University laboratories that study swarms and cooperative sensing need a small caged quadcopter with live forward video. Many fly close together in halls and dry yards, so brushing a wall must not stop a propeller. A public research agency buys the aircraft by open tender and lends them out. Each laboratory straps its own computer or sensor on top, changes packs between runs without tools, and replaces propellers with hand tools.

Spares already in the laboratories fix some interfaces: speed controllers on a 30.5 mm square of M3 screws, motors on four M3 screws on a 16 mm circle, propellers with a 5 mm bore under an M5 nut, and packs with XT60 plugs.

The maker is a small instrument firm with electronics assembly, printing, turning, presswork, milling, laser cutting and welding. It buys in castings, mouldings and coatings, and its stockists carry metals, plastics, rubber and foam.

| Need | Target or limit |
|---|---|
| Volume | 300 a year |
| Motor diagonal, as in the existing flight software | 217 mm |
| Size, for the storage racks | 350 x 350 x 100 mm at most |
| Take-off mass without payload | 950 g at most |
| Payload, on top | 150 g |
| Full thrust | 12 N a rotor |
| Hover with payload | 4 minutes at least |
| Supply | 22.2 V lithium polymer |
| Flat landing with payload | 1 m/s, no damage |
| Knock on the side | 50 N, no lasting bend |
| Camera view, set by hand | level to 25 degrees up |
| Control and video, in line of sight | 300 m |
| Air | 5 to 35 C, dry |
| Tender price | 1,200 dollars at most |

## Design

**What it weighs and how hard it lands**

My mass budget is 740 g at take-off. Counting parts one by one comes nearer 850 g, so I size everything for 850 g plus the 150 g payload: 1.0 kg, or 9.8 N. Four rotors at 12 N give 48 N, 4.9 times that weight.

The other cases are a landing at 1 m/s, a 50 N knock, and vibration. Hover needs about 12,500 rpm empty, which is 208 Hz. Speed goes with the root of weight, so it is 226 Hz loaded.

**Four propellers on a 217 mm diagonal**

A square layout puts the motors 153 mm apart. With the deck's edge 66.5 mm from each motor, that leaves only 20 mm of deck between left and right propellers. I set the motors 166 mm apart across and 140 mm along. The diagonal is the same, and the deck is 33 mm wide at its narrowest.

Six-inch propellers (152 mm) would overlap at 140 mm. Five-inch ones leave 13 mm between the discs.

**A cage rather than ducts**

A duct wall round each propeller, 38 mm high and 0.8 mm thick, would add about 12 g (408 x 38 x 0.8 mm of nylon), 50 g in all, and catch side wind. Two flat rings, one below and one above each propeller, also keep a wall away. They reach 72.5 mm from the axis, and the blade tips 63.3 mm.

The lower rings belong to one plate that carries the motors. Two guards form the upper rings, and a deck lies over both. Eighteen round posts hold the layers 38 mm apart.

On the side, the guard ring spans 99 mm between posts. Taken as a straight beam with fixed ends, 50 N gives 50 x 99 / 8 = 619 N mm. The pocketed section has a modulus of 13 mm³, so the stress is about 47 MPa. The lower ring, 7 mm wide but thicker, sees much the same.

**Plates that stay stiff at hover speed**

Carbon laminate would be light and stiff enough without pockets, but our stockists carry none. I choose 7075-T6 aluminium: 72 GPa, with a yield strength of about 500 MPa. Solid plates would spend the mass limit, so the lower plate (2.5 mm), guards and deck (2 mm each) are pocketed from underneath to 0.5 mm floors with 0.8 mm rims. That removes 75 to 80% of the metal wherever a pocket lies. Full thickness stays under screws and posts.

Each motor pad hangs on four spokes, 8.5 mm wide and 41.5 mm long. The one toward the outer post nearest the waist stays solid. Alone it gives 12EI/L³ = 12 x 72,000 x 11.1 / 41.5³ = 134 N/mm. With 47 g of motor and propeller that is 269 Hz, above the hover band, if the rings are rigid. They aren't quite. I estimate the nearest modes at 189 and 239 Hz, within a tenth of that band. A tap test must place them, and the spokes' pockets must change if one falls inside.

**The pack goes under the belly**

A pack on the deck would take the payload's place. It therefore lies crosswise in a tray under the lower plate and slides out sideways once a strap is opened. The feet are 36 mm high. Pack, foam and tray floor take 29.6 mm, which leaves 6.4 mm over the ground.

A landing at 1 m/s brings 0.5 J, plus 0.06 J from sinking 6.4 mm. If feet and plates yield all of that as a linear spring (27 N/mm), the peak is 2 x 0.56 / 0.0064, about 175 N; stiffer feet raise it. The feet are soft TPU for that reason. A harder landing ends on the tray's ribs, not on the cells.

**Motors, pack and current**

The propeller takes about 0.15 N m for 12 N at 30,000 rpm. A bought 3004 outrunner of 1,750 rpm/V gives 0.0055 N m an ampere, so it draws 27 A against its 35 A for 10 s. This asks for 19 V, and a full pack still gives about 20.5 V. The shaft runs in two 4 x 9 x 4 mm ball bearings, and a screw and washer at its lower end hold it against the upward pull.

Empty hover takes 0.026 N m, or 34 W a rotor. With payload, and at 70% efficiency, the pack gives about 11.2 A. Using 80% of 1,100 mAh, that lasts 4.7 minutes. An 850 mAh pack would give 3.9, even though it is about 39 g lighter.

At the motors' peak torque all four draw 117 A. The pack gives 132 A and the XT60 plug 180 A, both for 10 s. The flight controller limits the current to 120 A, then to 60 A after 10 s.

**Radio between two metal plates**

The 38 mm gap is wider than half a wave at 5.8 GHz (26 mm), so the video antenna stands between the plates at the tail. It is narrower than half a wave at 2.4 GHz (62 mm) and would screen a level control dipole. The dipole therefore hangs through a vent, its axis 13.5 mm under the lower plate.

**A camera that tilts by hand**

The camera pivots on two M2 screws. Two more run in arc slots 6 mm below, which end at level and at 30 degrees up. A landing at 18 g puts only 1.3 N on its 7.5 g, so clamping friction is enough and no motor is needed.

**Making 300 a year**

The price rules out a moulded cage, whose tools 300 aircraft would have to pay for. Plates are milled from sheet, the pocketed ones in two set-ups, with internal corners that a small cutter can reach, then anodised. Posts are turned from 6061. Camera cradle, tail holder and tray are printed in PA12, since each joins several directions in one piece. Feet, at 1,200 a year, justify one small mould and get tapered walls. Motors and propellers are bought balanced.

**Building and repair**

Motors go onto the lower plate first, and their leads are tied along the inner spokes. Tray, speed controller and flight controller follow, then transmitter, tail and camera. The camera and receiver wires are tied to the plate's spine, away from the blades. Feet and posts come next. Motor directions and the lost-link failsafe are tested before the propellers go on. Guards, deck and badge close the cage, and the warning label goes onto the deck's nose.

Changing a propeller means removing ten deck screws and four guard screws. That is the price of braces over the propellers.

**Check against the brief**

- Volume: not shown. The processes need one small mould, but the machine hours for 1,200 pocketed plates a year have to be worked out.
- Diagonal: met, 217 mm.
- Size: met, 312 x 296 x 83 mm over feet and screw heads, against 350 x 350 x 100 mm.
- Mass: met without the mesh, 740 g budgeted and about 850 g by parts against 950 g. That leaves the mesh 100 g; to be weighed.
- Payload: carried with 4.9 times its loaded weight in thrust from a fresh charge. The deck has no screw pattern for it, so it is strapped through the vents.
- Thrust of 12 N: missed at the nominal 22.2 V. It is within motor, pack and plug ratings by calculation, but for 10 s at most, since its 27 A is above the 20 A that the motor takes continuously. Only a well-charged pack reaches the 19 V: from 22.2 V, the same 4.7 V drop leaves 17.5 V, too little for 12 N. To be tested. A larger pack would sag less but weigh more, so I ask the agency whether 12 N from a freshly charged pack is enough.
- Hover: 4.7 minutes calculated; to be tested.
- Supply: met, six cells at 22.2 V on an XT60.
- Landing: to be tested, and narrow. Each propeller nut has 1 mm round it in the guard, and I estimate that it grazes from about 185 N. The feet's stiffness must be worked out; if the peak is higher, they need softer TPU or the guards wider holes.
- Side knock: about 47 MPa calculated, far below yield; to be tested.
- Wall contact: met, 9 mm from blade tip to ring edge. Keeping out fingers and another aircraft's rim: missed, since the sides are open. A nylon mesh must close them, fine enough to stop a fingertip, stiff enough to stay off the blades when pushed, and unhooked from the lower rings when a guard comes off. Its mass comes off the hover time and the landing's narrow margin, which both have to be worked out again. Fingers can still reach the blades through the openings above and below, so a label on the deck's nose, clear of the payload's straps, and the manual both say: disarm before touching the aircraft, and unplug the pack before reaching into the cage. Whether a warning is enough there stays open: I ask the agency, or else the mesh must cover those openings too.
- Camera: met, 0 to 30 degrees against 0 to 25.
- Radio range: to be tested.
- Air: to be tested. The speed controller has no heat sink and relies on the rotors' draught. Its temperature at 35 C and 60 A is the largest open risk: its losses have to be worked out, and a heat sink added if needed. A pack at 5 C sags more, so full thrust needs testing cold too.
- Interfaces: met, M3 on a 30.5 mm square and a 16 mm circle, M5 on a 5 mm shaft, XT60. Strap and plug open by hand, and hexagon keys change a propeller.
- Price: not costed; to be worked out against 1,200 dollars. Bought motors, plates without tooling and a single mould serve it; the pocketing works against it.

The 0.5 mm floors are thin for milling, so the first plates need checking for thickness and flatness.

The model below still has its open sides and the 1,100 mAh pack. I won't release it before the mesh is in, the sums and tests above are passed, and the agency has accepted the warning and 12 N from a fresh charge only.

design.py (build123d, millimetres) builds the pieces and their assembly, and ends with product, the parts list, where each made piece names the folder of its shop programs. Its other words: bodies: what moves as one, the first standing still; joins: how the copies of a body hold; joints: a tree, each at 0 in the pose drawn; holds_by: the pair that keeps a setting, or hand, or load; stops: copies that meet at the end of a range; cables: drawn only; order: each copy with the way it comes from, and how far; show: about six seconds of the product at work; in_place: wound, tied or threaded where it sits; yearly: how many are made in a year; spec: the ratings, loads, sizes and flows of such a product; drives: what moves each axis; tools: tool points with their payload; balances: it walks, flies, swims or balances. Part 1 of 2:

FILE: design.py
"""Caged FPV quadcopter with a 217 mm motor diagonal. The nose points to -y; +x is the aircraft's left."""
from math import atan2, cos, degrees, dist, radians, sin, sqrt

from build123d import *


# ---------------------------------------------------------------- cage
PLATE_MATERIAL = "aluminium 7075-T6"
MOTOR_X, MOTOR_Y = 83, 70
FOOT_H, LOWER_T, POST_H, GUARD_T, DECK_T = 36, 2.5, 38, 2, 2
RING_OUT_R, RING_IN_R = 72.5, 64.5
RING_POST_R, LUG_R, POST_D = 70, 6, 7
WAIST_POST_X = 48.5
INNER_POST, END_POST = (32.5, 122.5), (23, 141)
END_Y, TAB_X, NOTCH_X = 148, 32, 14
M2_CLEAR, M25_CLEAR, M3_CLEAR, M4_CLEAR = 2.4, 2.9, 3.4, 4.3
COUNTERSINK_D = 6.72  # ISO 10642 M3
CORNER_R, VENT_R, BLEND_R, SIDE_NOTCH_R = 2, 1.6, 10, 4
VENTS = [
    [(4.5, 35), (15.5, 42), (12.5, 53), (4.5, 49.5)],
    [(4.5, 56), (11.5, 59), (11.5, 76), (4.5, 76)],
    [(4.5, 84), (11.5, 85), (18.5, 104), (4.5, 100)],
]

LOWER_IN_R, SPOKE_W, PAD_R = 65.5, 8.5, 24
PAD_SLOTS, PAD_SLOT_R, PAD_SLOT_W, PAD_SLOT_ARC = 8, 18, 4.4, 21
SHAFT_ACCESS_D = 8
LOWER_NOTCH_Y, LOWER_NOTCH_R = 137, 8
LEAD_WINDOW = (29, 9)  # passes the supply plug and its two leads
BELLY_WINDOW = [(20, -13), (40, -5), (40, 5), (20, 13)]  # over the battery
MIDDLE_WINDOW = (18, 42)  # under the speed controller
SPINE_WINDOWS = {-113: (22, 10), -29: (22, 8.5), 48: (20, 11), 70: (13, 20), 115: (22, 15)}  # by their y; behind the camera, under harness, capacitors and transmitter, and in the tail

BRACE_W, HUB_W, HUB_HOLE_D = 8, 20, 13
HUB_PCD, HUB_BOLT_D, HUB_BOSS_R = 19, 3, 3.4  # four empty holes round the propeller nut
GUARD_TAB_X, GUARD_WEB_X = 18.5, 28  # inner edges under the deck

DECK_EDGE_R, DECK_TAB_X, DECK_LOBE_X = 66.5, 30.5, 60
DECK_SHOULDER = [(DECK_TAB_X, 135), (46, 123)]
BADGE_W, BADGE_L, BADGE_SIDE, BADGE_T = 56, 70, 36, 0.5
BADGE_LAND, BADGE_RIB = 4, 3  # the badge is glued to this rim and these ribs, round six lightening windows in the deck
LABEL_SIZE, LABEL_Y = (40, 24, 0.2), -119  # on the deck's nose, ahead of the vents that take the payload's straps

TAIL_X, TAIL_T, TAIL_Y0, TAIL_Y1 = 17, 2, 107, 137
TAIL_TAB_Y, TAIL_TAB_L, TAIL_SLOT_W, RELIEF_D = 123.5, 20, 2.3, 2.4
TAIL_OPENING, TAIL_OPENING_AT = (11, 22), (125, 23)

POCKET_FLOOR, POCKET_RIM, POCKET_R, POCKET_LEAST = 0.5, 0.8, 1.6, 3  # the last is the least area that the cutter's centre is sent into
LAND_R, SMALL_LAND_R, TIE_LAND_R = 4.3, 3.3, 2.5  # full thickness at posts and countersinks, at small screws, and under cable ties
PAD_LAND_R, LUG_LAND_R, HUB_LAND_R = 27, 6, 8  # and where spokes and braces meet the motor pads, the rings and the guards' hubs
PAD_POCKET_R, PAD_POCKET_ARC = 13.2, 56
BEAM_W, BEAM_X, BEAM_ROOT = 6, 58, (37, 24)  # solid from each waist post outward, and to the roots of the inner spokes
STAY_W, NOTCH_STAY, STAY_END = 2, ((109, 0), (107, 9)), (39, 114)  # solid behind the side notches, and from the inner posts into their spokes and braces
END_RIB_Y, LOBE_RIB, BADGE_RIB_ENDS = 111, (22, 13), ((14, 22), (27, 40))

POST_THREAD_L, POST_BORE, POST_CHAMFER = 10, 3.3, 0.3
WAIST_BORE, WAIST_BORE_L = 2.5, 18  # the waist posts' lower ends are tapped M3, whose countersunk head fits into the lower plate
FOOT_X, FOOT_L, FOOT_W, FOOT_FLANGE = 150, 36, 12.5, 5
SOLE_L, SOLE_W, FOOT_RAKE, FOOT_SCREW_Y = 11, 9.5, 8, 12  # the soles are set in toward the aircraft's middle
FOOT_HOLLOW = [(3.5, 5.4, 6.4, 5), (20, 15.6, 8, 0), (FOOT_H, 16, 9.4, 0)]  # height, length, width, rake
FOOT_BORE, FOOT_CORE_D, FOOT_CORE_L = 3.6, 2.8, 25  # tight on the inserts' knurl; the bore on the steep side runs on as a core
INSERT_D, INSERT_L, INSERT_HOLE_L = 4, 4, 5.5  # M3 heat-set insert

Z_LOWER = FOOT_H + LOWER_T  # top of the lower plate; heights named _H0, _H1 or _AT count from here
Z_GUARD = Z_LOWER + POST_H
Z_DECK = Z_GUARD + GUARD_T

# ---------------------------------------------------------------- motor, a bought 3004 outrunner
MOUNT_R = 16 / 2  # the 16 x 16 M3 motor pattern: opposite threads are 16 mm apart
BASE_D, BASE_T, BASE_SCALLOP_R, BASE_WAIST_R = 28, 5.5, 8.5, 7.5
SHOULDER_D, TUBE_D, TUBE_H1, LAND_D = 13.5, 12, 14, 7.5
BEARING_BORE, BEARING_D, BEARING_W, BEARING_RACE_D = 4, 9, 4, 5.6  # 684ZZ
BEARING_AT = (2, TUBE_H1 - BEARING_W)
STATOR_D, STACK_H0, STACK_T, SLOTS = 30, 8.5, 4, 12
YOKE_D, TOOTH_W, SHOE_T, SLOT_MOUTH, END_TURN = 16, 2.5, 1, 1.6, 1.4
COIL_R0, TURN_PITCH, TURN_WIDTHS = 8.3, 1.35, (4.2, 4.9, 5.5, 5.9)
LEAD_D, LEAD_PITCH, LEAD_OUT_R, LEAD_AT = 1.8, 1.9, 10, 3.6  # silicone leads, their joints sleeved
POLES, MAGNET_T, MAGNET_L, MAGNET_ARC, COMB_L = 14, 1.9, 5, 17, 1.5
BELL_D, FLUX_BORE, FLUX_H0, FLUX_H1 = 36, 34.4, 5, 15
SPIGOT_L, SPIGOT_BORE = 2, 32.4
RIM_H1, HUB_H0, WEB_H1, SEAT_H1, SEAT_D = 17, 18, 20, 24, 11.5
BELL_SPOKES, BELL_SPOKE_W, WINDOW_R0, WINDOW_R1, WINDOW_CORNER_R = 6, 1.8, 7.5, 15.6, 1.2
SERRATIONS, SERRATION_W, SERRATION_T = 6, 1, 0.3
SHAFT_D, SHAFT_BORE, SHAFT_H1, THREAD_H0, LEAD_IN = 5, 2.5, 38, 30, 0.3
COLLAR_D, COLLAR_T, STEP_D = 7, 1, 5.4
O_RING_D, SHAFT_WASHER_T = 0.7, 0.5
SHAFT_H0 = BEARING_AT[0] - 0.85 * O_RING_D  # the washer seats on the shaft, and the squeezed O-ring takes up the bearings' play

# ---------------------------------------------------------------- propeller, bought: 5 x 3 inch, three blades
BLADES, PROP_HUB_D, PROP_HUB_T, BLADE_ROOT_R = 3, 13, 7, 0.8  # a solid hub, snug on the standard 5 mm shaft
AEROFOIL = [(0.03, 0.45), (0.12, 0.82), (0.32, 1), (0.66, 0.68), (0.9, 0.4), (0.98, 0.18)]  # shares of the chord and of the thickness
# The blades rise a little from the hub, so that their own pull cancels the thrust's bending.
# radius, leading edge y and z, trailing edge y and z, thickness, camber
BLADE_ROWS = [
    (4, 4.0, 4.4, -4.0, 2.2, 4.2, 0),
    (9, 6.4, 5.6, -4.4, 1.0, 3.4, 0.2),
    (17, 10.6, 7.1, -5.2, 0.1, 2.1, 0.45),
    (26, 12.8, 7.1, -5.6, 0.1, 1.55, 0.6),
    (34, 12.8, 6.5, -5.4, 0.7, 1.25, 0.6),
    (42, 11.2, 5.7, -5.0, 1.3, 1.05, 0.55),
    (50, 8.8, 5.0, -5.0, 1.9, 0.9, 0.45),
    (57, 6.2, 4.6, -5.4, 2.3, 0.75, 0.35),
    (63, 3.4, 4.3, -6.2, 2.6, 0.6, 0.25),
]
NUT_D, NUT_H, NUT_THREAD_L = 11, 11, 7.5
# motor's side in x and y, turning sense from above, angle of a blade, direction of the leads
ROTORS = {
    "front left": (1, -1, 1, 18, 135),
    "front right": (-1, -1, -1, 149, 45),
    "rear right": (-1, 1, 1, 14, 315),
    "rear left": (1, 1, -1, 84, 225),
}
TIE_AT, TIE_W, TIE_T = 42, 2.5, 0.8
SPINE_W, SIGNAL_TIE_Y, SIGNAL_PITCH = 2 * VENTS[2][0][0], 92, 1  # the camera's and the receiver's wires are tied to the spine, between the outer vents

# ---------------------------------------------------------------- camera, 19 mm micro size
CAMERA_W, CAMERA_BACK, CAMERA_FRONT, LENS_D, LENS_REACH = 19, 9, 4, 16.5, 17
LENS_RINGS, LENS_STEP, GLASS_D = (13.5, 12.3, 11), 0.5, 10.5  # the barrel's mouth steps down to the front glass
CASE_SEAM_Y, CASE_SEAM, CASE_SCREW_PITCH, CASE_SCREW_D = -2.5, 0.3, 14.5, 2.6
PIVOT_Y, PIVOT_AT, CLAMP_R = -128.5, 19, 6  # the clamp screws lie under the pivot, where a driver passes between the posts
TILT, TILT_MOST, WASHER_T = 25, 30, 0.3
CHEEK_T, CHEEK_R, CRADLE_T, CRADLE_Y0, CRADLE_Y1, CRADLE_SCREW_X = 2.5, 4.5, 4.5, -135, -122, 5

# ---------------------------------------------------------------- boards
BOARD_T = 1.6
GROMMET_D, GROMMET_HOLE, GROMMET_FLANGE, GROMMET_SQUEEZE = 6, 4, 2, 0.2  # the flange as fitted, and what its nut takes off it
STACK_PITCH, JAM_NUT_H, STANDOFF_H = 30.5, 1.5, 12  # 30.5 mm M3 stack pattern
ESC_AT, FC_AT = JAM_NUT_H + GROMMET_FLANGE, STANDOFF_H + GROMMET_FLANGE
ESC_W, ESC_L, ESC_TAB_W, ESC_TAB_Y, ESC_CORNER_R = 72, 40, 36, 51, 3
PHASE_X, PHASE_YS, PHASE_HOLE = 33.4, (3, 9, 15), 1.8
SUPPLY_X, SUPPLY_Y, SUPPLY_HOLE = 9.5, 33.5, 3.4
CAP_D, CAP_L, CAP_Y, CAP_SPACING, CAP_PITCH, CAP_HOLE, CAP_WIRE = 10, 12.5, 45, 11, 5, 0.9, 0.6  # three cans stand on the tab
FC_W, FC_PITCH, FC_CORNER_R = 60, 52, 4
GH_PITCH, GH_DEPTH, GH_H, GH_PLUG_OUT = 1.25, 4, 4.25, 2.8  # JST GH, side entry
PLUG_GRIP = 0.04
# board, pins, middle of the mouth, and the turn from a mouth that looks to -y; each port has its own number of pins, so no plug fits a wrong one
SOCKETS = {
    "speed controller": ("ESC", 9, (0, -19), 0),
    "harness": ("FC", 9, (0, -29), 0),
    "camera": ("FC", 3, (16, -29), 0),
    "video": ("FC", 5, (13, 29), 180),
    "receiver": ("FC", 4, (-14.5, 29), 180),
}

# ---------------------------------------------------------------- radios
VTX_Y, VTX_W, VTX_L, VTX_T, VTX_PITCH = 70, 30, 27, 6, 20  # 20 mm M2 pattern
SMA_AT, SMA_JACK_H, SMA_PLUG_H, SMA_D, SMA_PITCH = (11, 4), 5, 11, 6.35, 0.706  # SMA, 1/4-36
SMA_FLATS, SMA_FLANGE_T, SMA_BARREL_L, SMA_WASHER_T, SMA_NUT_H = 8, 2, 11, 0.5, 1.8
RX_Y, RX_AT, RX_SIZE = 113.5, 15.7, (3, 11, 18)
BAR_Y, HOLDER_BAR, HOLDER_SCREW_X, HOLDER_FLOOR_T = 131, 8, 5.5, 3.5
TOWER_Y, TOWER_T, TOWER_W, TOWER_RIB = 116, 4.5, 13, (2.5, 18)
JACK_Y = TOWER_Y + SMA_FLANGE_T
# Video: upright between the end posts, in line with the notches of both plates and inside their ends. The gap between the plates passes 5.8 GHz.
ANTENNA_AT, STEM_D, STEM_BEND_R, HEAD_D, HEAD_L = 28, 3, 5, 11, 15
STEM_L = END_POST[1] - JACK_Y - SMA_BARREL_L
# Control: that gap screens 2.4 GHz, so the dipole hangs through a vent on its soft stem, well inside the line from the rear soles to the tail.
DIPOLE_X, DIPOLE_Y, DIPOLE_AT, DIPOLE_SEAT_AT = -9.5, 95, -16, 8
DIPOLE_L, DIPOLE_D, DIPOLE_STEM_D, DIPOLE_HUB = 62, 2.5, 4, (10, 5, 6)  # half a wave at 2.4 GHz
DIPOLE_SOCKET_D, DIPOLE_SOCKET_H, DIPOLE_ARM_W, UFL_HOLE = 7.5, 10, 5, 3.2  # the U.FL plug of its lead passes the seat

# ---------------------------------------------------------------- pack, tray and supply plug
# The bay is 4 higher and 2 wider than the pack: one that is 1 over size and has swollen by 5% still slides out, and meets only foam above and beside it.
BATTERY_SIZE, PAD_SIZE, PAD_SQUEEZE = (88, 42, 24), (80, 32, 5), 1
SIDE_PAD_SIZE = (14, 18, 1.5)
BATTERY_H1 = PAD_SQUEEZE - PAD_SIZE[2] - LOWER_T
TRAY_T, TRAY_PLAY, TRAY_LEAD_IN = 1.6, 1, 0.7
TRAY_X1, TRAY_PROUD = 44, 2  # the pack stands proud of the mouth, so that the strap presses on it
BATTERY_X0 = TRAY_X1 - TRAY_T - BATTERY_SIZE[0]
BATTERY_X = BATTERY_X0 + BATTERY_SIZE[0] / 2
TRAY_X0, TRAY_Y = BATTERY_X0 + TRAY_PROUD, BATTERY_SIZE[1] / 2 + TRAY_PLAY + TRAY_T
TRAY_H0 = BATTERY_H1 - BATTERY_SIZE[2] - TRAY_T
TRAY_H = -LOWER_T - TRAY_H0
TRAY_WINDOW, END_WINDOW, TRAY_WINDOW_PITCH, TRAY_WINDOW_AT = (28, 19), (20, 19), 44, -19
FLOOR_POCKET, FLOOR_POCKETS, FLOOR_POCKET_PITCH, HEAD_NOTCH = (13.5, 39, 0.5), 5, 16.5, (7, 2)
TRAY_SCREW_X, TRAY_BOSS_D, TRAY_BOSS_H, TRAY_ARM_W = 22, 8, 5.5, 4
LUG_T, LUG_Y, GUSSET = 3, 41, (10, 7)
STRAP_W, STRAP_T, STRAP_SLOT, KEEPER_W, KEEPER_Y = 16, 1, (2, 17), 5, 15
STRAP_AT = TRAY_H0 + TRAY_T + STRAP_SLOT[1] / 2
XT60_W, XT60_H, XT60_L, XT60_EARS, XT60_EAR_T, XT60_PINS = 15.6, 8.2, 16, 20.5, 3.5, 7.2  # XT60E1-M panel plug
XT60_PLUS, XT60_MINUS = XT60_PINS / 2, -XT60_PINS / 2  # along its x; the XT60 standard has plus at the square end and minus at the chamfered one
XT60_X, XT60_AT = TRAY_X0 + LUG_T, TRAY_H0 + TRAY_H / 2  # its face; the pack's socket stands free beside the tray's mouth, where fingers grip it

UP = (Align.CENTER, Align.CENTER, Align.MIN)
DOWN = (Align.CENTER, Align.CENTER, Align.MAX)
SIDES = (1, -1)


def polar(r, angle):
    return r * cos(radians(angle)), r * sin(radians(angle))


def quartered(*points):
    """The points and their mirror images about both axes."""
    return list(dict.fromkeys((sx * x, sy * y) for x, y in points for sx in SIDES for sy in SIDES))


MOTORS = quartered((MOTOR_X, MOTOR_Y))
RING_POSTS = quartered(*[(MOTOR_X + x, MOTOR_Y + y) for x, y in (polar(RING_POST_R, 45), polar(RING_POST_R, -45))])
END_POSTS, WAIST_POSTS = quartered(END_POST, INNER_POST), quartered((WAIST_POST_X, 0))
POSTS, DECK_POSTS = RING_POSTS + END_POSTS, END_POSTS + WAIST_POSTS
FEET = quartered((FOOT_X, MOTOR_Y))
FOOT_SCREWS = [(x, y + s * FOOT_SCREW_Y) for x, y in FEET for s in SIDES]
MOTOR_SCREWS = [(x + dx, y + dy) for x, y in MOTORS for dx, dy in (polar(MOUNT_R, a) for a in range(0, 360, 90))]
STACK_SCREWS = quartered((STACK_PITCH / 2, STACK_PITCH / 2))
FC_SCREWS = quartered((FC_PITCH / 2, FC_PITCH / 2))
BAY_SCREWS = STACK_SCREWS + WAIST_POSTS  # their heads face the battery and its way in
VTX_SCREWS = [(x, VTX_Y + y) for x, y in quartered((VTX_PITCH / 2, VTX_PITCH / 2))]
CRADLE_SCREWS = [(s * CRADLE_SCREW_X, PIVOT_Y) for s in SIDES]
TRAY_SCREWS = quartered((TRAY_SCREW_X, SUPPLY_Y))
HOLDER_SCREWS = [(s * HOLDER_SCREW_X, BAR_Y) for s in SIDES]
HUB_BOLTS = [(MOTOR_X + dx, s * MOTOR_Y + dy) for s in SIDES for dx, dy in (polar(HUB_PCD / 2, a) for a in range(0, 360, 90))]
TAIL_SLOTS = [(s * TAIL_X, TAIL_TAB_Y) for s in SIDES]
BADGE_CORNERS = [(s * x, s * y) for s in SIDES for x, y in ((BADGE_W / 2, -BADGE_SIDE / 2), (BADGE_W / 2, BADGE_SIDE / 2), (0, BADGE_L / 2))]
SIDE_POST, WAIST_POST = RING_POSTS[4], WAIST_POSTS[0]
TIES = quartered((MOTOR_X - TIE_AT / sqrt(2), MOTOR_Y - TIE_AT / sqrt(2)), (0, SIGNAL_TIE_Y))
WAIST_BEAM, LOBE_STAY = (BEAM_W, WAIST_POST, (BEAM_X, 0)), (POCKET_RIM, WAIST_POST, LOBE_RIB)
END_RIBS = [(POCKET_RIM, INNER_POST, (0, INNER_POST[1])), (POCKET_RIM, INNER_POST, END_POST), (POCKET_RIM, (TAIL_X, VENTS[2][2][1]), (TAIL_X, END_Y))]
PHASE_PADS = quartered(*[(PHASE_X, y) for y in PHASE_YS])
CAPACITORS = [(k * CAP_SPACING, CAP_Y) for k in (-1, 0, 1)]


def corners(sketch, where=lambda v: True):
    """The vertices at which an outline has a kink."""
    ends = [(tuple(e.position_at(t)), e.tangent_at(t)) for e in sketch.edges() for t in (0, 1)]
    kinks = []
    for v in filter(where, sketch.vertices()):
        one, other = (way for point, way in ends if dist(point, (v.X, v.Y, v.Z)) < 1e-4)
        if one.cross(other).length > 0.02:
            kinks.append(v)
    return kinks


def mirror_to_four():
    mirror(about=Plane.YZ)
    mirror(about=Plane.XZ)


def vents(rows, sides):
    with BuildSketch(mode=Mode.PRIVATE) as cut:
        for row in rows:
            for sy in sides:
                for sx in SIDES:
                    Polygon(*[(sx * x, sy * y) for x, y in row][:: sx * sy], align=None)
        fillet(cut.vertices(), VENT_R)
    return cut.sketch


def turned(*points):
    """A half section (radius, height), to be revolved about z."""
    with BuildSketch(Plane.XZ, mode=Mode.PRIVATE) as section:
        Polygon(*points, align=None)
    return section.sketch


# ================================================================ cage
def pockets(outline, lands, ribs):
    """All of the outline but its rims, the lands (radius, places) and the ribs (width, from, to), which stand in all four quarters."""
    with BuildSketch(mode=Mode.PRIVATE) as core:
        add(Face(outline.face().outer_wire().offset_2d(-POCKET_RIM - POCKET_R)))
        add([Face(window.offset_2d(POCKET_RIM + POCKET_R)) for window in outline.face().inner_wires()], mode=Mode.SUBTRACT)
        for radius, places in lands:
            with Locations(*places):
                Circle(radius + POCKET_R, mode=Mode.SUBTRACT)
        for width, (x0, y0), (x1, y1) in ribs:
            for sx, sy in quartered((1, 1)):
                SlotCenterPoint((sx * (x0 + x1) / 2, sy * (y0 + y1) / 2), (sx * x1, sy * y1), width + 2 * POCKET_R, mode=Mode.SUBTRACT)
    with BuildSketch(mode=Mode.PRIVATE) as rounded:
        offset(core.faces().filter_by(lambda f: f.area > POCKET_LEAST), amount=POCKET_R)
    return rounded.sketch


def lower_windows():
    """The openings of one lower ring, about its motor, with the foot's pad at +x."""
    with BuildSketch(mode=Mode.PRIVATE) as windows:
        Circle(LOWER_IN_R)
        Circle(PAD_R, mode=Mode.SUBTRACT)
        for angle in (45, -45):
            Rectangle(2 * RING_OUT_R, SPOKE_W, rotation=angle, mode=Mode.SUBTRACT)
        with Locations((FOOT_X - MOTOR_X, 0)):
            SlotOverall(FOOT_L, FOOT_W, rotation=90, mode=Mode.SUBTRACT)
        fillet(corners(windows), 1.5 * CORNER_R)
        for k in range(PAD_SLOTS):
            SlotArc(Edge.make_circle(PAD_SLOT_R, start_angle=-PAD_SLOT_ARC / 2, end_angle=PAD_SLOT_ARC / 2), PAD_SLOT_W, rotation=(k + 0.5) * 360 / PAD_SLOTS)
        Circle(SHAFT_ACCESS_D / 2)
    return windows.sketch


def make_lower_plate():
    with BuildPart() as plate:
        with BuildSketch() as outline:
            with Locations(*MOTORS):
                Circle(RING_OUT_R)
            Rectangle(2 * MOTOR_X, 2 * MOTOR_Y)
            Rectangle(2 * TAB_X, 2 * END_Y)
            fillet(corners(outline, lambda v: abs(v.Y) < 1), SIDE_NOTCH_R)
            fillet(corners(outline, lambda v: abs(v.Y) < END_Y - 1), BLEND_R)
            with Locations(*RING_POSTS):
                Circle(LUG_R)
            with Locations(*FEET):
                SlotOverall(FOOT_L, FOOT_W, rotation=90)
            with Locations(*quartered((0, LOWER_NOTCH_Y + NOTCH_X))):
                RectangleRounded(2 * NOTCH_X, 2 * NOTCH_X, LOWER_NOTCH_R, mode=Mode.SUBTRACT)
            fillet(corners(outline), CORNER_R)
            windows = lower_windows()
            for x, y in MOTORS:
                with Locations((x, y)):
                    add(windows, rotation=0 if x > 0 else 180, mode=Mode.SUBTRACT)
            add(vents(VENTS, [-1]), mode=Mode.SUBTRACT)
            add(vents(VENTS[2:], [1]), mode=Mode.SUBTRACT)  # the video transmitter lies in front of these
            add(vents([BELLY_WINDOW], [1]), mode=Mode.SUBTRACT)
            RectangleRounded(*MIDDLE_WINDOW, 2 * CORNER_R, mode=Mode.SUBTRACT)
            for y, size in SPINE_WINDOWS.items():
                with Locations((0, y)):
                    RectangleRounded(*size, 2 * CORNER_R, mode=Mode.SUBTRACT)
            with Locations((0, SUPPLY_Y)):
                RectangleRounded(*LEAD_WINDOW, CORNER_R, mode=Mode.SUBTRACT)
            with Locations(*TAIL_SLOTS):
                SlotCenterToCenter(TAIL_TAB_L, TAIL_SLOT_W, rotation=90, mode=Mode.SUBTRACT)
        extrude(amount=LOWER_T)
        with BuildSketch():  # the spokes to the side posts stay solid, and so do the strips that carry the battery pad
            lands = [(PAD_LAND_R, MOTORS), (LUG_LAND_R, RING_POSTS), (LAND_R, END_POSTS + BAY_SCREWS + FOOT_SCREWS + TRAY_SCREWS),
                     (SMALL_LAND_R, FC_SCREWS + CRADLE_SCREWS + HOLDER_SCREWS + VTX_SCREWS), (TIE_LAND_R, TIES)]
            ribs = [(SPOKE_W, MOTORS[0], SIDE_POST), (SPOKE_W, INNER_POST, STAY_END), WAIST_BEAM, (BEAM_W, WAIST_POST, BEAM_ROOT),
                    (BEAM_W, (STACK_PITCH / 2, 0), STACK_SCREWS[0]), (STAY_W, *NOTCH_STAY), *END_RIBS,
                    (POCKET_RIM, (CRADLE_SCREW_X, INNER_POST[1]), (CRADLE_SCREW_X, END_Y))]
            add(pockets(outline.sketch, lands, ribs))
            with Locations(*MOTORS):
                with PolarLocations(0, 4):
                    SlotArc(Edge.make_circle(PAD_POCKET_R, start_angle=-PAD_POCKET_ARC / 2, end_angle=PAD_POCKET_ARC / 2), 2 * POCKET_R)
        extrude(amount=LOWER_T - POCKET_FLOOR, mode=Mode.SUBTRACT)
        with Locations((0, 0, LOWER_T)):
            with Locations(*POSTS):
                Hole(M4_CLEAR / 2)
            with Locations(*MOTOR_SCREWS, *FC_SCREWS, *CRADLE_SCREWS, *HOLDER_SCREWS):
                Hole(M3_CLEAR / 2)
            with Locations(*VTX_SCREWS):
                Hole(M2_CLEAR / 2)
            with Locations(*FOOT_SCREWS, *TRAY_SCREWS):
                CounterSinkHole(M3_CLEAR / 2, COUNTERSINK_D / 2, counter_sink_angle=90)
        with Locations(*[Location((x, y, 0), (180, 0, 0)) for x, y in BAY_SCREWS]):  # flush over the battery
            CounterSinkHole(M3_CLEAR / 2, COUNTERSINK_D / 2, counter_sink_angle=90)
    return plate.part


def make_guard():
    """Covers the two propellers of one side; the other side's is the same plate, turned round."""
    centres = [(MOTOR_X, s * MOTOR_Y) for s in SIDES]
    apex = BRACE_W / sqrt(2)
    with BuildSketch(mode=Mode.PRIVATE) as windows:
        Circle(RING_IN_R)
        for angle in (45, -45):
            Rectangle(2 * RING_OUT_R, BRACE_W, rotation=angle, mode=Mode.SUBTRACT)
        Polygon((0, 0), (-RING_OUT_R, RING_OUT_R), (-RING_OUT_R, -RING_OUT_R), align=None, mode=Mode.SUBTRACT)
    with BuildPart() as guard:
        with BuildSketch() as outline:
            with Locations(*centres):
                Circle(RING_OUT_R)
            with Locations((GUARD_WEB_X, 0)):
                Rectangle(MOTOR_X - GUARD_WEB_X, 2 * MOTOR_Y, align=(Align.MIN, Align.CENTER))
            for s in SIDES:
                with Locations((GUARD_TAB_X, s * (END_Y + MOTOR_Y) / 2)):
                    Rectangle(TAB_X - GUARD_TAB_X, END_Y - MOTOR_Y, align=(Align.MIN, Align.CENTER))
                with Locations((MOTOR_X - apex, s * MOTOR_Y)):
                    Polygon((0, 0), (-MOTOR_Y, MOTOR_Y), (-MOTOR_Y, -MOTOR_Y), align=None, mode=Mode.SUBTRACT)
            fillet(corners(outline, lambda v: abs(v.Y) < 1), SIDE_NOTCH_R)
            fillet(corners(outline, lambda v: abs(v.X - TAB_X) < 0.1 and abs(v.Y) < END_Y - 1), BLEND_R)
            with Locations(*centres):
                add(windows.sketch, mode=Mode.SUBTRACT)
                RectangleRounded(HUB_W, HUB_W, HUB_BOSS_R, rotation=45)
            with Locations(*[p for p in RING_POSTS if p[0] > 0]):
                Circle(LUG_R)
            fillet(corners(outline), VENT_R)
        extrude(amount=GUARD_T)
        with BuildSketch():
            lands = [(LUG_LAND_R, RING_POSTS), (LAND_R, DECK_POSTS), (HUB_LAND_R, centres), (HUB_BOLT_D / 2 + POCKET_RIM, HUB_BOLTS)]
            add(pockets(outline.sketch, lands, [WAIST_BEAM, LOBE_STAY, (STAY_W, INNER_POST, STAY_END)]))
        extrude(amount=GUARD_T - POCKET_FLOOR, mode=Mode.SUBTRACT)
        with Locations(*[p for p in POSTS + WAIST_POSTS if p[0] > 0]):
            Hole(M4_CLEAR / 2)
        with Locations(*centres):
            Hole(HUB_HOLE_D / 2)
        with Locations(*HUB_BOLTS):
            Hole(HUB_BOLT_D / 2)
    return guard.part


def badge_windows():
    with BuildSketch(mode=Mode.PRIVATE) as windows:
        Polygon(*BADGE_CORNERS, align=None)
        offset(amount=-BADGE_LAND)
        for x, y in BADGE_CORNERS[:3]:
            Rectangle(BADGE_L, BADGE_RIB, rotation=degrees(atan2(y, x)), mode=Mode.SUBTRACT)
        fillet(windows.vertices(), VENT_R)
    return windows.sketch


def make_deck():
    with BuildPart() as deck:
        with BuildSketch() as outline:
            Polygon((0, 0), (DECK_LOBE_X, 0), (DECK_LOBE_X, MOTOR_Y), *DECK_SHOULDER[::-1], (DECK_TAB_X, END_Y), (0, END_Y), align=None)
            with Locations((MOTOR_X, MOTOR_Y)):
                Circle(DECK_EDGE_R, mode=Mode.SUBTRACT)
            with Locations((0, END_Y)):
                Circle(NOTCH_X, mode=Mode.SUBTRACT)
            mirror_to_four()
            fillet(corners(outline, lambda v: abs(v.Y) > END_Y - 1), CORNER_R)
            fillet(corners(outline), LUG_R + 1)
            add(vents(VENTS, SIDES), mode=Mode.SUBTRACT)
            add(badge_windows(), mode=Mode.SUBTRACT)
            with Locations(*TAIL_SLOTS):
                SlotCenterToCenter(TAIL_TAB_L, TAIL_SLOT_W, rotation=90, mode=Mode.SUBTRACT)
        extrude(amount=DECK_T)
        with BuildSketch():
            ribs = [*END_RIBS, (POCKET_RIM, (0, END_RIB_Y), (INNER_POST[0], END_RIB_Y)), LOBE_STAY, (POCKET_RIM, *BADGE_RIB_ENDS)]
            add(pockets(outline.sketch, [(LAND_R, DECK_POSTS)], ribs))
        extrude(amount=DECK_T - POCKET_FLOOR, mode=Mode.SUBTRACT)
        with Locations(*DECK_POSTS):
            Hole(M4_CLEAR / 2)
    return deck.part


def make_tail_plate():
    """Drawn flat: x is the aircraft's y, and y the height over the lower plate."""
    height = POST_H + GUARD_T
    with BuildPart() as plate:
        with BuildSketch() as outline:
            with Locations((TAIL_Y0, 0)):
                Rectangle(TAIL_Y1 - TAIL_Y0, height, align=(Align.MIN, Align.MIN))
            with Locations((TAIL_TAB_Y, -LOWER_T)):
                Rectangle(TAIL_TAB_L, LOWER_T + height + DECK_T, align=(Align.CENTER, Align.MIN))
            with Locations(*[(TAIL_TAB_Y + s * (TAIL_TAB_L + RELIEF_D) / 2, y) for s in SIDES for y in (0, height)]):
                Circle(RELIEF_D / 2, mode=Mode.SUBTRACT)  # clears the cutter's radius at the tabs' roots
            with Locations(TAIL_OPENING_AT):
                RectangleRounded(*TAIL_OPENING, CORNER_R, mode=Mode.SUBTRACT)
        extrude(amount=TAIL_T)
        with Locations((BAR_Y, HOLDER_BAR / 2)):
            Hole(M3_CLEAR / 2)
    return plate.part


def make_badge():
    with BuildPart() as badge:
        with BuildSketch() as outline:
            Polygon(*BADGE_CORNERS, align=None)
            fillet(outline.vertices(), CORNER_R)
        extrude(amount=BADGE_T)
    return badge.part


def make_warning_label():
    with BuildPart() as label:
        with BuildSketch():
            RectangleRounded(*LABEL_SIZE[:2], CORNER_R)
        extrude(amount=LABEL_SIZE[2])
    return label.part


def make_post():
    with BuildPart() as post:
        Cylinder(POST_D / 2, POST_H, align=UP)
        chamfer(post.edges().filter_by(GeomType.CIRCLE), POST_CHAMFER)
        Hole(POST_BORE / 2)  # drilled through to save weight
        with Locations((0, 0, 0), (0, 0, POST_H - POST_THREAD_L)):
            Cylinder(4 / 2, POST_THREAD_L, align=UP, mode=Mode.SUBTRACT)
    return post.part


def make_waist_post():
    """M4 at the top like the others, M3 at the bottom."""
    with BuildPart() as post:
        Cylinder(POST_D / 2, POST_H, align=UP)
        chamfer(post.edges().filter_by(GeomType.CIRCLE), POST_CHAMFER)
        Hole(WAIST_BORE / 2)
        with Locations((0, 0, POST_H)):
            Hole(POST_BORE / 2, POST_H - WAIST_BORE_L)
            Hole(4 / 2, POST_THREAD_L)
        Cylinder(3 / 2, POST_THREAD_L, align=UP, mode=Mode.SUBTRACT)
    return post.part


def foot_body():
    with BuildPart(mode=Mode.PRIVATE) as body:
        for z, length, width, rake in ((0, SOLE_L, SOLE_W, FOOT_RAKE), (FOOT_H - FOOT_FLANGE, FOOT_L - 0.4, FOOT_W - 0.4, 0), (FOOT_H, FOOT_L, FOOT_W, 0)):
            with BuildSketch(Plane((0, rake, z))):
                SlotOverall(length, width, rotation=90)
        loft(ruled=True)
        fillet(body.faces().sort_by(Axis.Z)[0].edges(), CORNER_R)
    return body.part


def make_foot():
    with BuildPart() as foot:
        add(foot_body())
        for z, length, width, rake in FOOT_HOLLOW:
            with BuildSketch(Plane((0, rake, z))):
                RectangleRounded(width, length, 2.5)
        loft(ruled=True, mode=Mode.SUBTRACT)
        with Locations(*[(0, s * FOOT_SCREW_Y, FOOT_H) for s in SIDES]):
            Hole(FOOT_BORE / 2, INSERT_HOLE_L)
        with Locations((0, FOOT_SCREW_Y, FOOT_H - INSERT_HOLE_L)):
            Cone(FOOT_CORE_D / 2, FOOT_BORE / 2, FOOT_CORE_L - INSERT_HOLE_L, align=DOWN, mode=Mode.SUBTRACT)
    return foot.part


# ================================================================ motor and propeller; z = 0 is the base's underside
def make_motor_base():
    seat, land, tube = BEARING_D / 2, LAND_D / 2, TUBE_D / 2
    with BuildPart() as base:
        revolve(turned(
            (seat, 0), (BASE_D / 2, 0), (BASE_D / 2, BASE_T), (SHOULDER_D / 2, BASE_T), (SHOULDER_D / 2, STACK_H0), (tube, STACK_H0), (tube, TUBE_H1),
            (seat, TUBE_H1), (seat, BEARING_AT[1]), (land, BEARING_AT[1]), (land, BEARING_AT[0] + BEARING_W), (seat, BEARING_AT[0] + BEARING_W)), Axis.Z)
        with PolarLocations(BASE_WAIST_R + BASE_SCALLOP_R, 4, start_angle=45):
            Hole(BASE_SCALLOP_R)
        with PolarLocations(MOUNT_R, 4):
            Hole(3 / 2)
    return base.part


def make_stator_core():
    with BuildPart() as core:
        with BuildSketch(Plane.XY.offset(STACK_H0)):
            Circle(STATOR_D / 2)
            Circle(STATOR_D / 2 - SHOE_T, mode=Mode.SUBTRACT)
            with PolarLocations(STATOR_D / 2, SLOTS, start_angle=180 / SLOTS):
                Rectangle(3 * SHOE_T, SLOT_MOUTH, mode=Mode.SUBTRACT)
            with PolarLocations(0, SLOTS):
                Rectangle((STATOR_D - SHOE_T) / 2, TOOTH_W, align=(Align.MIN, Align.CENTER))
            Circle(YOKE_D / 2)
            Circle(TUBE_D / 2, mode=Mode.SUBTRACT)
        extrude(amount=STACK_T)
    return core.part


def make_stator_winding():
    """Twelve coils, their links under the stack, and the three sleeved phase ends at +x."""
    with BuildPart(mode=Mode.PRIVATE) as coil:
        crests = [(k + 0.5, width, 0) for k, width in enumerate(TURN_WIDTHS)]
        valleys = [(k, width, 0.8) for k, width in enumerate((*TURN_WIDTHS, TURN_WIDTHS[-1]))]
        for k, width, less in sorted(crests + valleys):
            with BuildSketch(Plane.YZ.offset(COIL_R0 + k * TURN_PITCH)):
                SlotOverall(STACK_T + 2 * END_TURN - less, width - less, rotation=90)
        loft(ruled=True)
        Box(STATOR_D, TOOTH_W, STACK_T, mode=Mode.SUBTRACT)
    with BuildPart() as winding:
        with Locations((0, 0, STACK_H0 + STACK_T / 2)):
            with PolarLocations(0, SLOTS):
                add(coil.part)
        low = STACK_H0 - END_TURN + 0.15
        revolve(turned((LEAD_OUT_R - 1, low), (LEAD_OUT_R + 0.8, low), (LEAD_OUT_R + 0.8, low + 0.7), (LEAD_OUT_R - 1, low + 0.7)), Axis.Z)
        with Locations(*[(LEAD_OUT_R - 0.15, k * LEAD_PITCH, LEAD_AT) for k in (-1, 0, 1)]):
            Cylinder(0.5, low + 0.3 - LEAD_AT, align=UP)
    return winding.part


def make_bell():
    bore, hub, rim, low = SHAFT_D / 2, SEAT_D / 2, BELL_D / 2, FLUX_H1 - SPIGOT_L
    with BuildPart() as bell:
        revolve(turned(
            (bore, HUB_H0), (hub + 1, HUB_H0), (SPIGOT_BORE / 2, FLUX_H1 + 0.3), (SPIGOT_BORE / 2, low - COMB_L), (FLUX_BORE / 2, low - COMB_L), (FLUX_BORE / 2, FLUX_H1),
            (rim, FLUX_H1), (rim, RIM_H1 - 0.6), (rim - 0.6, RIM_H1), (hub + 1, WEB_H1), (hub, WEB_H1 + 1), (hub, SEAT_H1), (bore, SEAT_H1)), Axis.Z)
        with BuildSketch() as windows:
            Circle(WINDOW_R1)
            Circle(WINDOW_R0, mode=Mode.SUBTRACT)
            with PolarLocations(0, BELL_SPOKES):
                Rectangle(BELL_D, BELL_SPOKE_W, align=(Align.MIN, Align.CENTER), mode=Mode.SUBTRACT)
            fillet(windows.vertices(), WINDOW_CORNER_R)
        extrude(amount=SEAT_H1, mode=Mode.SUBTRACT)
        with BuildPart(mode=Mode.PRIVATE) as notch:
            revolve(turned((WINDOW_R1, 0), (rim, 0), (rim, low), (WINDOW_R1, low)), Axis.Z, MAGNET_ARC)
        with PolarLocations(0, POLES):  # the teeth that remain space the magnets
            add(notch.part, mode=Mode.SUBTRACT)
        with Locations((0, 0, SEAT_H1)):  # serrations bite into the propeller's hub and carry the torque
            with PolarLocations(SEAT_D / 3, SERRATIONS):
                Box(SEAT_D / 2, SERRATION_W, SERRATION_T, align=DOWN, mode=Mode.SUBTRACT)
    return bell.part


def make_flux_ring():
    with BuildPart() as ring:
        with BuildSketch(Plane.XY.offset(FLUX_H0)):
            Circle(BELL_D / 2)
            Circle(FLUX_BORE / 2, mode=Mode.SUBTRACT)
        extrude(amount=FLUX_H1 - FLUX_H0)
    return ring.part


def make_magnet():
    back, top = FLUX_BORE / 2, FLUX_H1 - SPIGOT_L
    with BuildPart() as magnet:
        revolve(turned((back - MAGNET_T, top - MAGNET_L), (back, top - MAGNET_L), (back, top), (back - MAGNET_T, top)), Axis.Z, MAGNET_ARC)
    return magnet.part


def make_shaft():
    """Hollow. From the lower end up: journal, step on the upper bearing, collar, seat of bell and propeller, M5 thread."""
    bore, journal, seat, collar = SHAFT_BORE / 2, BEARING_BORE / 2, SHAFT_D / 2, HUB_H0 - COLLAR_T
    with BuildPart() as shaft:
        revolve(turned(
            (bore, SHAFT_H0), (journal, SHAFT_H0), (journal, TUBE_H1), (STEP_D / 2, TUBE_H1), (STEP_D / 2, collar), (COLLAR_D / 2, collar), (COLLAR_D / 2, HUB_H0),
            (seat, HUB_H0), (seat, SHAFT_H1 - LEAD_IN), (seat - LEAD_IN, SHAFT_H1), (bore, SHAFT_H1)), Axis.Z)
    return shaft.part


def make_shaft_o_ring():
    with BuildPart() as ring:
        Torus((BEARING_BORE + O_RING_D) / 2, O_RING_D / 2)
    return ring.part


def blade_section(row):
    """From the trailing edge over the back, round the nose and along the face."""
    r, y0, z0, y1, z1, thick, camber = row
    shares = [(1, 0), *AEROFOIL[::-1], (0, 0), *((t, -fullness) for t, fullness in AEROFOIL)]
    with BuildLine(mode=Mode.PRIVATE) as aerofoil:
        Spline([(r, y0 + (y1 - y0) * t, z0 + (z1 - z0) * t + 4 * camber * t * (1 - t) + fullness * thick / 2) for t, fullness in shares], periodic=True)
    return aerofoil.wire()


def make_propeller_ccw():
    """Turns anticlockwise from above."""
    blade = Solid.make_loft([blade_section(row) for row in BLADE_ROWS])
    with BuildPart() as propeller:
        Cylinder(PROP_HUB_D / 2, PROP_HUB_T, align=UP, rotation=(0, 0, 180 / BLADES))
        with PolarLocations(0, BLADES):
            add(blade)
        fillet(propeller.edges(Select.NEW), BLADE_ROOT_R)
        Hole(SHAFT_D / 2)
    return propeller.part


def make_propeller_cw():
    with BuildPart() as propeller:
        mirror(make_propeller_ccw(), about=Plane.XZ)
    return propeller.part


# ================================================================ camera, tail and battery fittings
def clamp_place(tilt):
    """(y, z) of the camera's clamp screw from its pivot, at that tilt."""
    return polar(CLAMP_R, 270 - tilt)


def make_camera_cradle():
    width = CAMERA_W + 2 * CHEEK_T
    with BuildPart() as cradle:
        with BuildSketch(Plane.YZ) as side:
            with Locations((CRADLE_Y0, 0)):
                Rectangle(CRADLE_Y1 - CRADLE_Y0, PIVOT_AT + CHEEK_R, align=(Align.MIN, Align.MIN))
            fillet(side.vertices().group_by(Axis.Y)[-1], CHEEK_R)
            with Locations((PIVOT_Y, PIVOT_AT)):
                Circle(M2_CLEAR / 2, mode=Mode.SUBTRACT)
                play = 2  # degrees that the screw's clearance adds at each end of the slot
                SlotArc(Edge.make_circle(CLAMP_R, start_angle=play - TILT_MOST, end_angle=-play), M2_CLEAR, rotation=270, mode=Mode.SUBTRACT)
        extrude(amount=width / 2, both=True)
        with Locations((0, PIVOT_Y, CRADLE_T)):
            Box(CAMERA_W, 2 * width, POST_H, align=UP, mode=Mode.SUBTRACT)
        with Locations(*CRADLE_SCREWS):
            Hole(INSERT_D / 2)
    return cradle.part

def make_tail_holder():
    """A bar that screws the tail plates to the lower plate, a tower for the video antenna's jack, and an arm with the dipole's socket."""
    width, forward = 2 * TAIL_X - TAIL_T, (Align.CENTER, Align.MAX)
    with BuildPart() as holder:
        with BuildSketch():
            with Locations((0, BAR_Y)):
                Rectangle(TOWER_W, BAR_Y - TOWER_Y, align=forward)
            with Locations((DIPOLE_X, BAR_Y)):
                Rectangle(DIPOLE_ARM_W, BAR_Y - DIPOLE_Y, align=forward)
            with Locations((DIPOLE_X / 2, BAR_Y)):
                Rectangle(-DIPOLE_X, BAR_Y - TOWER_Y, align=forward)
        extrude(amount=HOLDER_FLOOR_T)
        with Locations((0, BAR_Y)):
            Box(width, HOLDER_BAR, HOLDER_BAR, align=UP)
        with BuildSketch(Plane.XZ.offset(-TOWER_Y)):
            Rectangle(TOWER_W, ANTENNA_AT, align=(Align.CENTER, Align.MIN))
            with Locations((0, ANTENNA_AT)):
                Circle(TOWER_W / 2)
                Circle((SMA_D + 0.35) / 2, mode=Mode.SUBTRACT)
        extrude(amount=-TOWER_T)
        with BuildSketch(Plane.XZ.offset(-TOWER_Y)):  # keeps the jack from turning
            with Locations((0, ANTENNA_AT)):
                RegularPolygon((SMA_FLATS + 0.3) / 2, 6, major_radius=False)
        extrude(amount=-SMA_FLANGE_T, mode=Mode.SUBTRACT)
        with BuildSketch(Plane.YZ):
            Polygon((TOWER_Y + TOWER_T, 0), (BAR_Y, 0), (BAR_Y, HOLDER_BAR), (TOWER_Y + TOWER_T, TOWER_RIB[1]), align=None)
        extrude(amount=TOWER_RIB[0] / 2, both=True)
        with Locations((DIPOLE_X, DIPOLE_Y)):
            bore = (DIPOLE_STEM_D + 0.3) / 2
            Cylinder(DIPOLE_SOCKET_D / 2, DIPOLE_SOCKET_H, align=UP)
            Hole(UFL_HOLE / 2)
            Cylinder(bore, DIPOLE_SEAT_AT, align=UP, mode=Mode.SUBTRACT)
            Cone(bore + LEAD_IN, bore, LEAD_IN, align=UP, mode=Mode.SUBTRACT)
        with Locations(*[Location((s * width / 2, BAR_Y, HOLDER_BAR / 2), (0, s * 90, 0)) for s in SIDES], *[Location((x, y, 0), (180, 0, 0)) for x, y in HOLDER_SCREWS]):
            Hole(INSERT_D / 2, INSERT_HOLE_L)
    return holder.part


def make_battery_tray():
    """Shields the pack and is the belly skid. The pack slides in from -x, and the lug at the mouth carries the supply plug."""
    length, keeper_h = TRAY_X1 - TRAY_X0, STRAP_AT + STRAP_SLOT[1] / 2 + TRAY_T - TRAY_H0
    from_corner = (Align.MIN, Align.MIN, Align.MIN)
    with BuildPart() as tray:
        with Locations((TRAY_X0, -TRAY_Y, TRAY_H0)):
            Box(length, 2 * TRAY_Y, TRAY_H, align=from_corner)
        offset(amount=-TRAY_T, openings=[tray.faces().sort_by(Axis.X)[0], tray.faces().sort_by(Axis.Z)[-1]])
        mouth = tray.edges().group_by(Axis.X)[0].filter_by(lambda e: abs(e.center().Y) < TRAY_Y - 0.9 * TRAY_T and e.center().Z > TRAY_H0 + TRAY_T / 2)
        chamfer(mouth, TRAY_LEAD_IN)
        with BuildSketch(Plane.XZ):
            with Locations(*[(s * TRAY_WINDOW_PITCH / 2, TRAY_WINDOW_AT) for s in SIDES]):
                RectangleRounded(*TRAY_WINDOW, 2 * CORNER_R)
            with Locations(*[(s * FC_PITCH / 2, -LOWER_T) for s in SIDES]):  # clear the heads of the standoffs' screws
                Rectangle(*HEAD_NOTCH, align=(Align.CENTER, Align.MAX))
        extrude(amount=TRAY_Y, both=True, mode=Mode.SUBTRACT)
        with BuildSketch(Plane.XY.offset(TRAY_H0)):  # the ribs between the pockets are the skids
            with GridLocations(FLOOR_POCKET_PITCH, 0, FLOOR_POCKETS, 1):
                RectangleRounded(*FLOOR_POCKET[:2], CORNER_R)
        extrude(amount=FLOOR_POCKET[2], mode=Mode.SUBTRACT)
        with BuildSketch(Plane.YZ.offset(TRAY_X1)):  # lets a finger push the pack out
            with Locations((0, TRAY_WINDOW_AT)):
                RectangleRounded(*END_WINDOW, 2 * CORNER_R)
        extrude(amount=-TRAY_T, mode=Mode.SUBTRACT)
        with BuildSketch(Plane.XY.offset(-LOWER_T)):
            with Locations((TRAY_SCREW_X, SUPPLY_Y)):
                Rectangle(TRAY_ARM_W, SUPPLY_Y - TRAY_Y, align=(Align.MAX, Align.MAX))
                Circle(TRAY_BOSS_D / 2)
                Circle(INSERT_D / 2, mode=Mode.SUBTRACT)
            mirror_to_four()
        extrude(amount=-TRAY_BOSS_H)
        with BuildSketch(Plane.YZ.offset(TRAY_X0)) as lug:
            with Locations((TRAY_Y, TRAY_H0)):
                Rectangle(LUG_Y - TRAY_Y, TRAY_H, align=from_corner[:2])
            fillet(lug.vertices().group_by(Axis.X)[-1], 2 * CORNER_R)
            with Locations((SUPPLY_Y, XT60_AT)):
                Rectangle(XT60_H + 0.6, XT60_W + 0.6, mode=Mode.SUBTRACT)
                SlotCenterToCenter(XT60_EARS, M25_CLEAR, rotation=90, mode=Mode.SUBTRACT)
        extrude(amount=LUG_T)
        with BuildSketch(Plane.XY.offset(TRAY_H0), Plane.XY.offset(-LOWER_T - TRAY_T)):  # take the push and pull on the plug
            Polygon((XT60_X, TRAY_Y), (XT60_X + GUSSET[0], TRAY_Y), (XT60_X, TRAY_Y + GUSSET[1]), align=None)
        extrude(amount=TRAY_T)
        keepers = Location((TRAY_X0 + KEEPER_W / 2, -TRAY_Y, 0), (0, 0, 270)), Location((TRAY_X1, KEEPER_Y, 0))
        with Locations(*[place * Pos(0, 0, TRAY_H0) for place in keepers]):
            Box(STRAP_SLOT[0] + TRAY_T, KEEPER_W, keeper_h, align=(Align.MIN, Align.CENTER, Align.MIN))
        with Locations(*[place * Pos(0, 0, STRAP_AT) for place in (*keepers, Location((XT60_X, TRAY_Y, 0), (0, 0, 90)))]):
            Box(STRAP_SLOT[0], 2 * KEEPER_W, STRAP_SLOT[1], align=(Align.MIN, Align.CENTER, Align.CENTER), mode=Mode.SUBTRACT)
    return tray.part


def make_battery_pad():
    """Soft open-cell foam: presses the pack onto the tray's floor and gives way as it swells."""
    with BuildPart() as pad:
        with BuildSketch():
            RectangleRounded(*PAD_SIZE[:2], 2 * CORNER_R)
        extrude(amount=PAD_SIZE[2])
    return pad.part


def make_side_pad():
    """One on each side wall of the tray; they centre the pack and take up its play."""
    with BuildPart() as pad:
        with BuildSketch():
            RectangleRounded(*SIDE_PAD_SIZE[:2], CORNER_R)
        extrude(amount=SIDE_PAD_SIZE[2])
    return pad.part


# ================================================================ boards
def speed_controller_outline():
    with BuildSketch(mode=Mode.PRIVATE) as outline:
        RectangleRounded(ESC_W, ESC_L, ESC_CORNER_R)
        Rectangle(ESC_TAB_W, ESC_TAB_Y, align=(Align.CENTER, Align.MIN))
        fillet(corners(outline), CORNER_R)
    return outline.sketch


def make_speed_controller():
    with BuildPart() as board:
        extrude(speed_controller_outline(), amount=BOARD_T)
        with Locations(*STACK_SCREWS):
            Hole(GROMMET_HOLE / 2)
        with Locations(*PHASE_PADS):
            Hole(PHASE_HOLE / 2)
        with Locations(*[(s * SUPPLY_X, SUPPLY_Y) for s in SIDES]):
            Hole(SUPPLY_HOLE / 2)
        with Locations(*[(x + s * CAP_PITCH / 2, y) for x, y in CAPACITORS for s in SIDES]):
            Hole(CAP_HOLE / 2)
    return board.part


def flight_controller_outline():
    with BuildSketch(mode=Mode.PRIVATE) as outline:
        RectangleRounded(FC_W, FC_W, FC_CORNER_R)
    return outline.sketch


def make_flight_controller():
    with BuildPart() as board:
        extrude(flight_controller_outline(), amount=BOARD_T)
        with Locations(*FC_SCREWS):
            Hole(GROMMET_HOLE / 2)
    return board.part


# ================================================================ bought parts
def hex_socket(across_flats, top, depth):
    with BuildSketch(Plane.XY.offset(top), mode=Mode.PRIVATE) as socket:
        RegularPolygon(across_flats / 2, 6, major_radius=False)
    extrude(socket.sketch, amount=-depth, mode=Mode.SUBTRACT)


def make_button_screw(d, length):
    head_d, head_h, key = {2.5: (4.7, 1.4, 1.5), 3: (5.7, 1.65, 2), 4: (7.6, 2.2, 2.5)}[d]  # ISO 7380
    with BuildPart() as screw:
        with BuildSketch(Plane.XZ):
            with BuildLine():
                crown, rim = (0.4 * d, head_h), (head_d / 2, 0.15 * head_h)
                Polyline(crown, (0, head_h), (0, -length), (0.39 * d, -length), (d / 2, 0.12 * d - length), (d / 2, 0), (head_d / 2, 0), rim)
                RadiusArc(crown, rim, 0.6 * head_d)
            make_face()
        revolve(axis=Axis.Z)
        hex_socket(key, head_h, 0.6 * head_h)
    return screw.part


def make_cap_screw(d, length):
    head_d, key = {2: (3.8, 1.5), 2.5: (4.5, 2)}[d]  # ISO 4762
    with BuildPart() as screw:
        Cylinder(head_d / 2, d, align=UP)
        Cylinder(d / 2, length, align=DOWN)
        hex_socket(key, d, 0.55 * d)
    return screw.part


def make_countersunk_screw(length):
    with BuildPart() as screw:  # ISO 10642 M3
        revolve(turned((0, 0), (0, -length), (1.5, -length), (1.5, -1.86), (3.36, 0)), Axis.Z)
        hex_socket(2, 0, 1.3)
    return screw.part


def make_sleeve(bore, outside, height, align=UP):
    """Washers, inserts and bearing rings."""
    with BuildPart() as sleeve:
        Cylinder(outside / 2, height, align=align)
        Hole(bore / 2)
    return sleeve.part


def make_hexagon(bore, across_flats, height, collar=0):
    """Nuts and standoffs; a lock nut has a collar round its nylon insert."""
    with BuildPart() as nut:
        with BuildSketch():
            RegularPolygon(across_flats / 2, 6, major_radius=False)
        extrude(amount=height)
        if collar:
            Cylinder(across_flats / 2 - 0.15, height + collar, align=UP)
        Hole(bore / 2)
    return nut.part


def make_propeller_nut():
    with BuildPart() as nut:
        Cylinder(NUT_D / 2, NUT_H, align=UP)
        fillet(nut.edges().sort_by(Axis.Z)[-1], 2.2)
        revolve(turned((4, 2), (NUT_D / 2, 1), (NUT_D / 2, NUT_H - 3.5), (4, NUT_H - 5)), Axis.Z, mode=Mode.SUBTRACT)
        Cylinder(SHAFT_D / 2, NUT_THREAD_L, align=UP, mode=Mode.SUBTRACT)
        hex_socket(4, NUT_H, 2.5)
    return nut.part


def make_cable_tie(width=SPOKE_W, count=3, pitch=LEAD_PITCH):
    """Round a spoke or the spine of the lower plate and the leads on it; the spoke runs along x, its top at z = 0."""
    spoke, leads = width / 2, count * pitch / 2
    with BuildSketch(mode=Mode.PRIVATE) as inside:
        Polygon((spoke, -LOWER_T), (spoke, 0), (leads, pitch), (-leads, pitch), (-spoke, 0), (-spoke, -LOWER_T), align=None)
    with BuildPart() as tie:
        with BuildSketch(Plane.YZ):
            add(inside.sketch)
            offset(amount=TIE_T)
            add(inside.sketch, mode=Mode.SUBTRACT)
        extrude(amount=TIE_W / 2, both=True)
        with Locations((0, 0, -LOWER_T)):
            Box(4.5, 4.5, 3.5, align=DOWN)
    return tie.part


def make_camera():
    """Looks to -y; the origin is on its pivot."""
    with BuildPart() as camera:
        with BuildSketch(Plane.XZ.offset(-CAMERA_BACK)):
            RectangleRounded(CAMERA_W, CAMERA_W, CORNER_R)
        extrude(amount=CAMERA_BACK + CAMERA_FRONT)
        with BuildSketch(Plane.XZ.offset(-CASE_SEAM_Y)):  # between front cover and case
            RectangleRounded(CAMERA_W, CAMERA_W, CORNER_R)
            offset(amount=-CASE_SEAM, mode=Mode.SUBTRACT)
        extrude(amount=CASE_SEAM, mode=Mode.SUBTRACT)
        with BuildSketch(Plane.XZ.offset(CAMERA_FRONT)):  # the cover's sunk screw heads
            with GridLocations(CASE_SCREW_PITCH, CASE_SCREW_PITCH, 2, 2):
                Circle(CASE_SCREW_D / 2)
                Circle(CASE_SCREW_D / 2 - CASE_SEAM, mode=Mode.SUBTRACT)
                RegularPolygon(CASE_SCREW_D / 5, 6)
        extrude(amount=-2 * CASE_SEAM, mode=Mode.SUBTRACT)
        with Locations(Plane.XZ):
            Cylinder(LENS_D / 2 - 1.2, LENS_REACH - 8, align=UP)
            with Locations((0, 0, LENS_REACH)):
                Cylinder(LENS_D / 2, 8, align=DOWN)
                for k, d in enumerate(LENS_RINGS, 1):
                    Cylinder(d / 2, k * LENS_STEP, align=DOWN, mode=Mode.SUBTRACT)
        with Locations(*[Location((s * CAMERA_W / 2, 0, z), (0, s * 90, 0)) for s in SIDES for z in (0, -CLAMP_R)]):
            Hole(2 / 2, 4)
    return camera.part


def make_camera_lens():
    with BuildPart() as lens:
        with BuildSketch():
            with BuildLine():
                crown, rim = (0, -LENS_REACH + 0.2), (GLASS_D / 2, len(LENS_RINGS) * LENS_STEP - LENS_REACH)
                Polyline(crown, (0, rim[1]), rim)
                TangentArc(crown, rim, tangent=(1, 0))
            make_face()
        revolve(axis=Axis.Y)
    return lens.part


def make_grommet():
    """At its free height; z = 0 is the board's underside."""
    flange = GROMMET_FLANGE + GROMMET_SQUEEZE
    with BuildPart() as grommet:
        with Locations((0, 0, -flange), (0, 0, BOARD_T)):
            Cylinder(GROMMET_D / 2, flange, align=UP)
        Cylinder(GROMMET_HOLE / 2, BOARD_T, align=UP)
        Hole(3 / 2)
    return grommet.part


def make_capacitor():
    """Stands on the speed controller's tab, whose top is z = 0; plus is at +x."""
    with BuildPart() as capacitor:
        Cylinder(CAP_D / 2, CAP_L, align=UP)
        fillet(capacitor.edges().filter_by(GeomType.CIRCLE), 0.6)
        with GridLocations(CAP_PITCH, 0, 2, 1):
            Cylinder(CAP_WIRE / 2, BOARD_T + 0.5, align=DOWN)
    return capacitor.part


def gh_width(pins):
    return GH_PITCH * (pins - 1) + 4.5


def make_gh_socket(pins):
    """Its mouth is at the origin and looks to -y."""
    with BuildPart() as socket:
        Box(gh_width(pins), GH_DEPTH, GH_H, align=(Align.CENTER, Align.MIN, Align.MIN))
        with Locations((0, 0, 0.6)):
            Box(gh_width(pins) - 2, GH_DEPTH - 1, GH_H - 1.2, align=(Align.CENTER, Align.MIN, Align.MIN), mode=Mode.SUBTRACT)
    return socket.part


def make_gh_plug(pins):
    with BuildPart() as plug:
        with Locations((0, -GH_PLUG_OUT, 0.6)):
            Box(gh_width(pins) - 2 + PLUG_GRIP, GH_PLUG_OUT + GH_DEPTH - 1, GH_H - 1.2, align=(Align.CENTER, Align.MIN, Align.MIN))
            Box(gh_width(pins) - 5, GH_PLUG_OUT, GH_H - 0.4, align=(Align.CENTER, Align.MIN, Align.MIN))  # latch
    return plug.part


def make_video_transmitter():
    with BuildPart() as unit:
        with BuildSketch():
            RectangleRounded(VTX_W, VTX_L, CORNER_R)
        extrude(amount=VTX_T)
        with Locations((-4, 0, VTX_T)):
            with GridLocations(3, 0, 6, 1):
                Box(1.5, VTX_L, 1, align=DOWN, mode=Mode.SUBTRACT)  # cooling ribs
        with Locations((*SMA_AT, VTX_T)):
            Cylinder(SMA_D / 2, SMA_JACK_H, align=UP)
        with GridLocations(VTX_PITCH, VTX_PITCH, 2, 2):
            Cylinder(2 / 2, 4, align=UP, mode=Mode.SUBTRACT)
    return unit.part
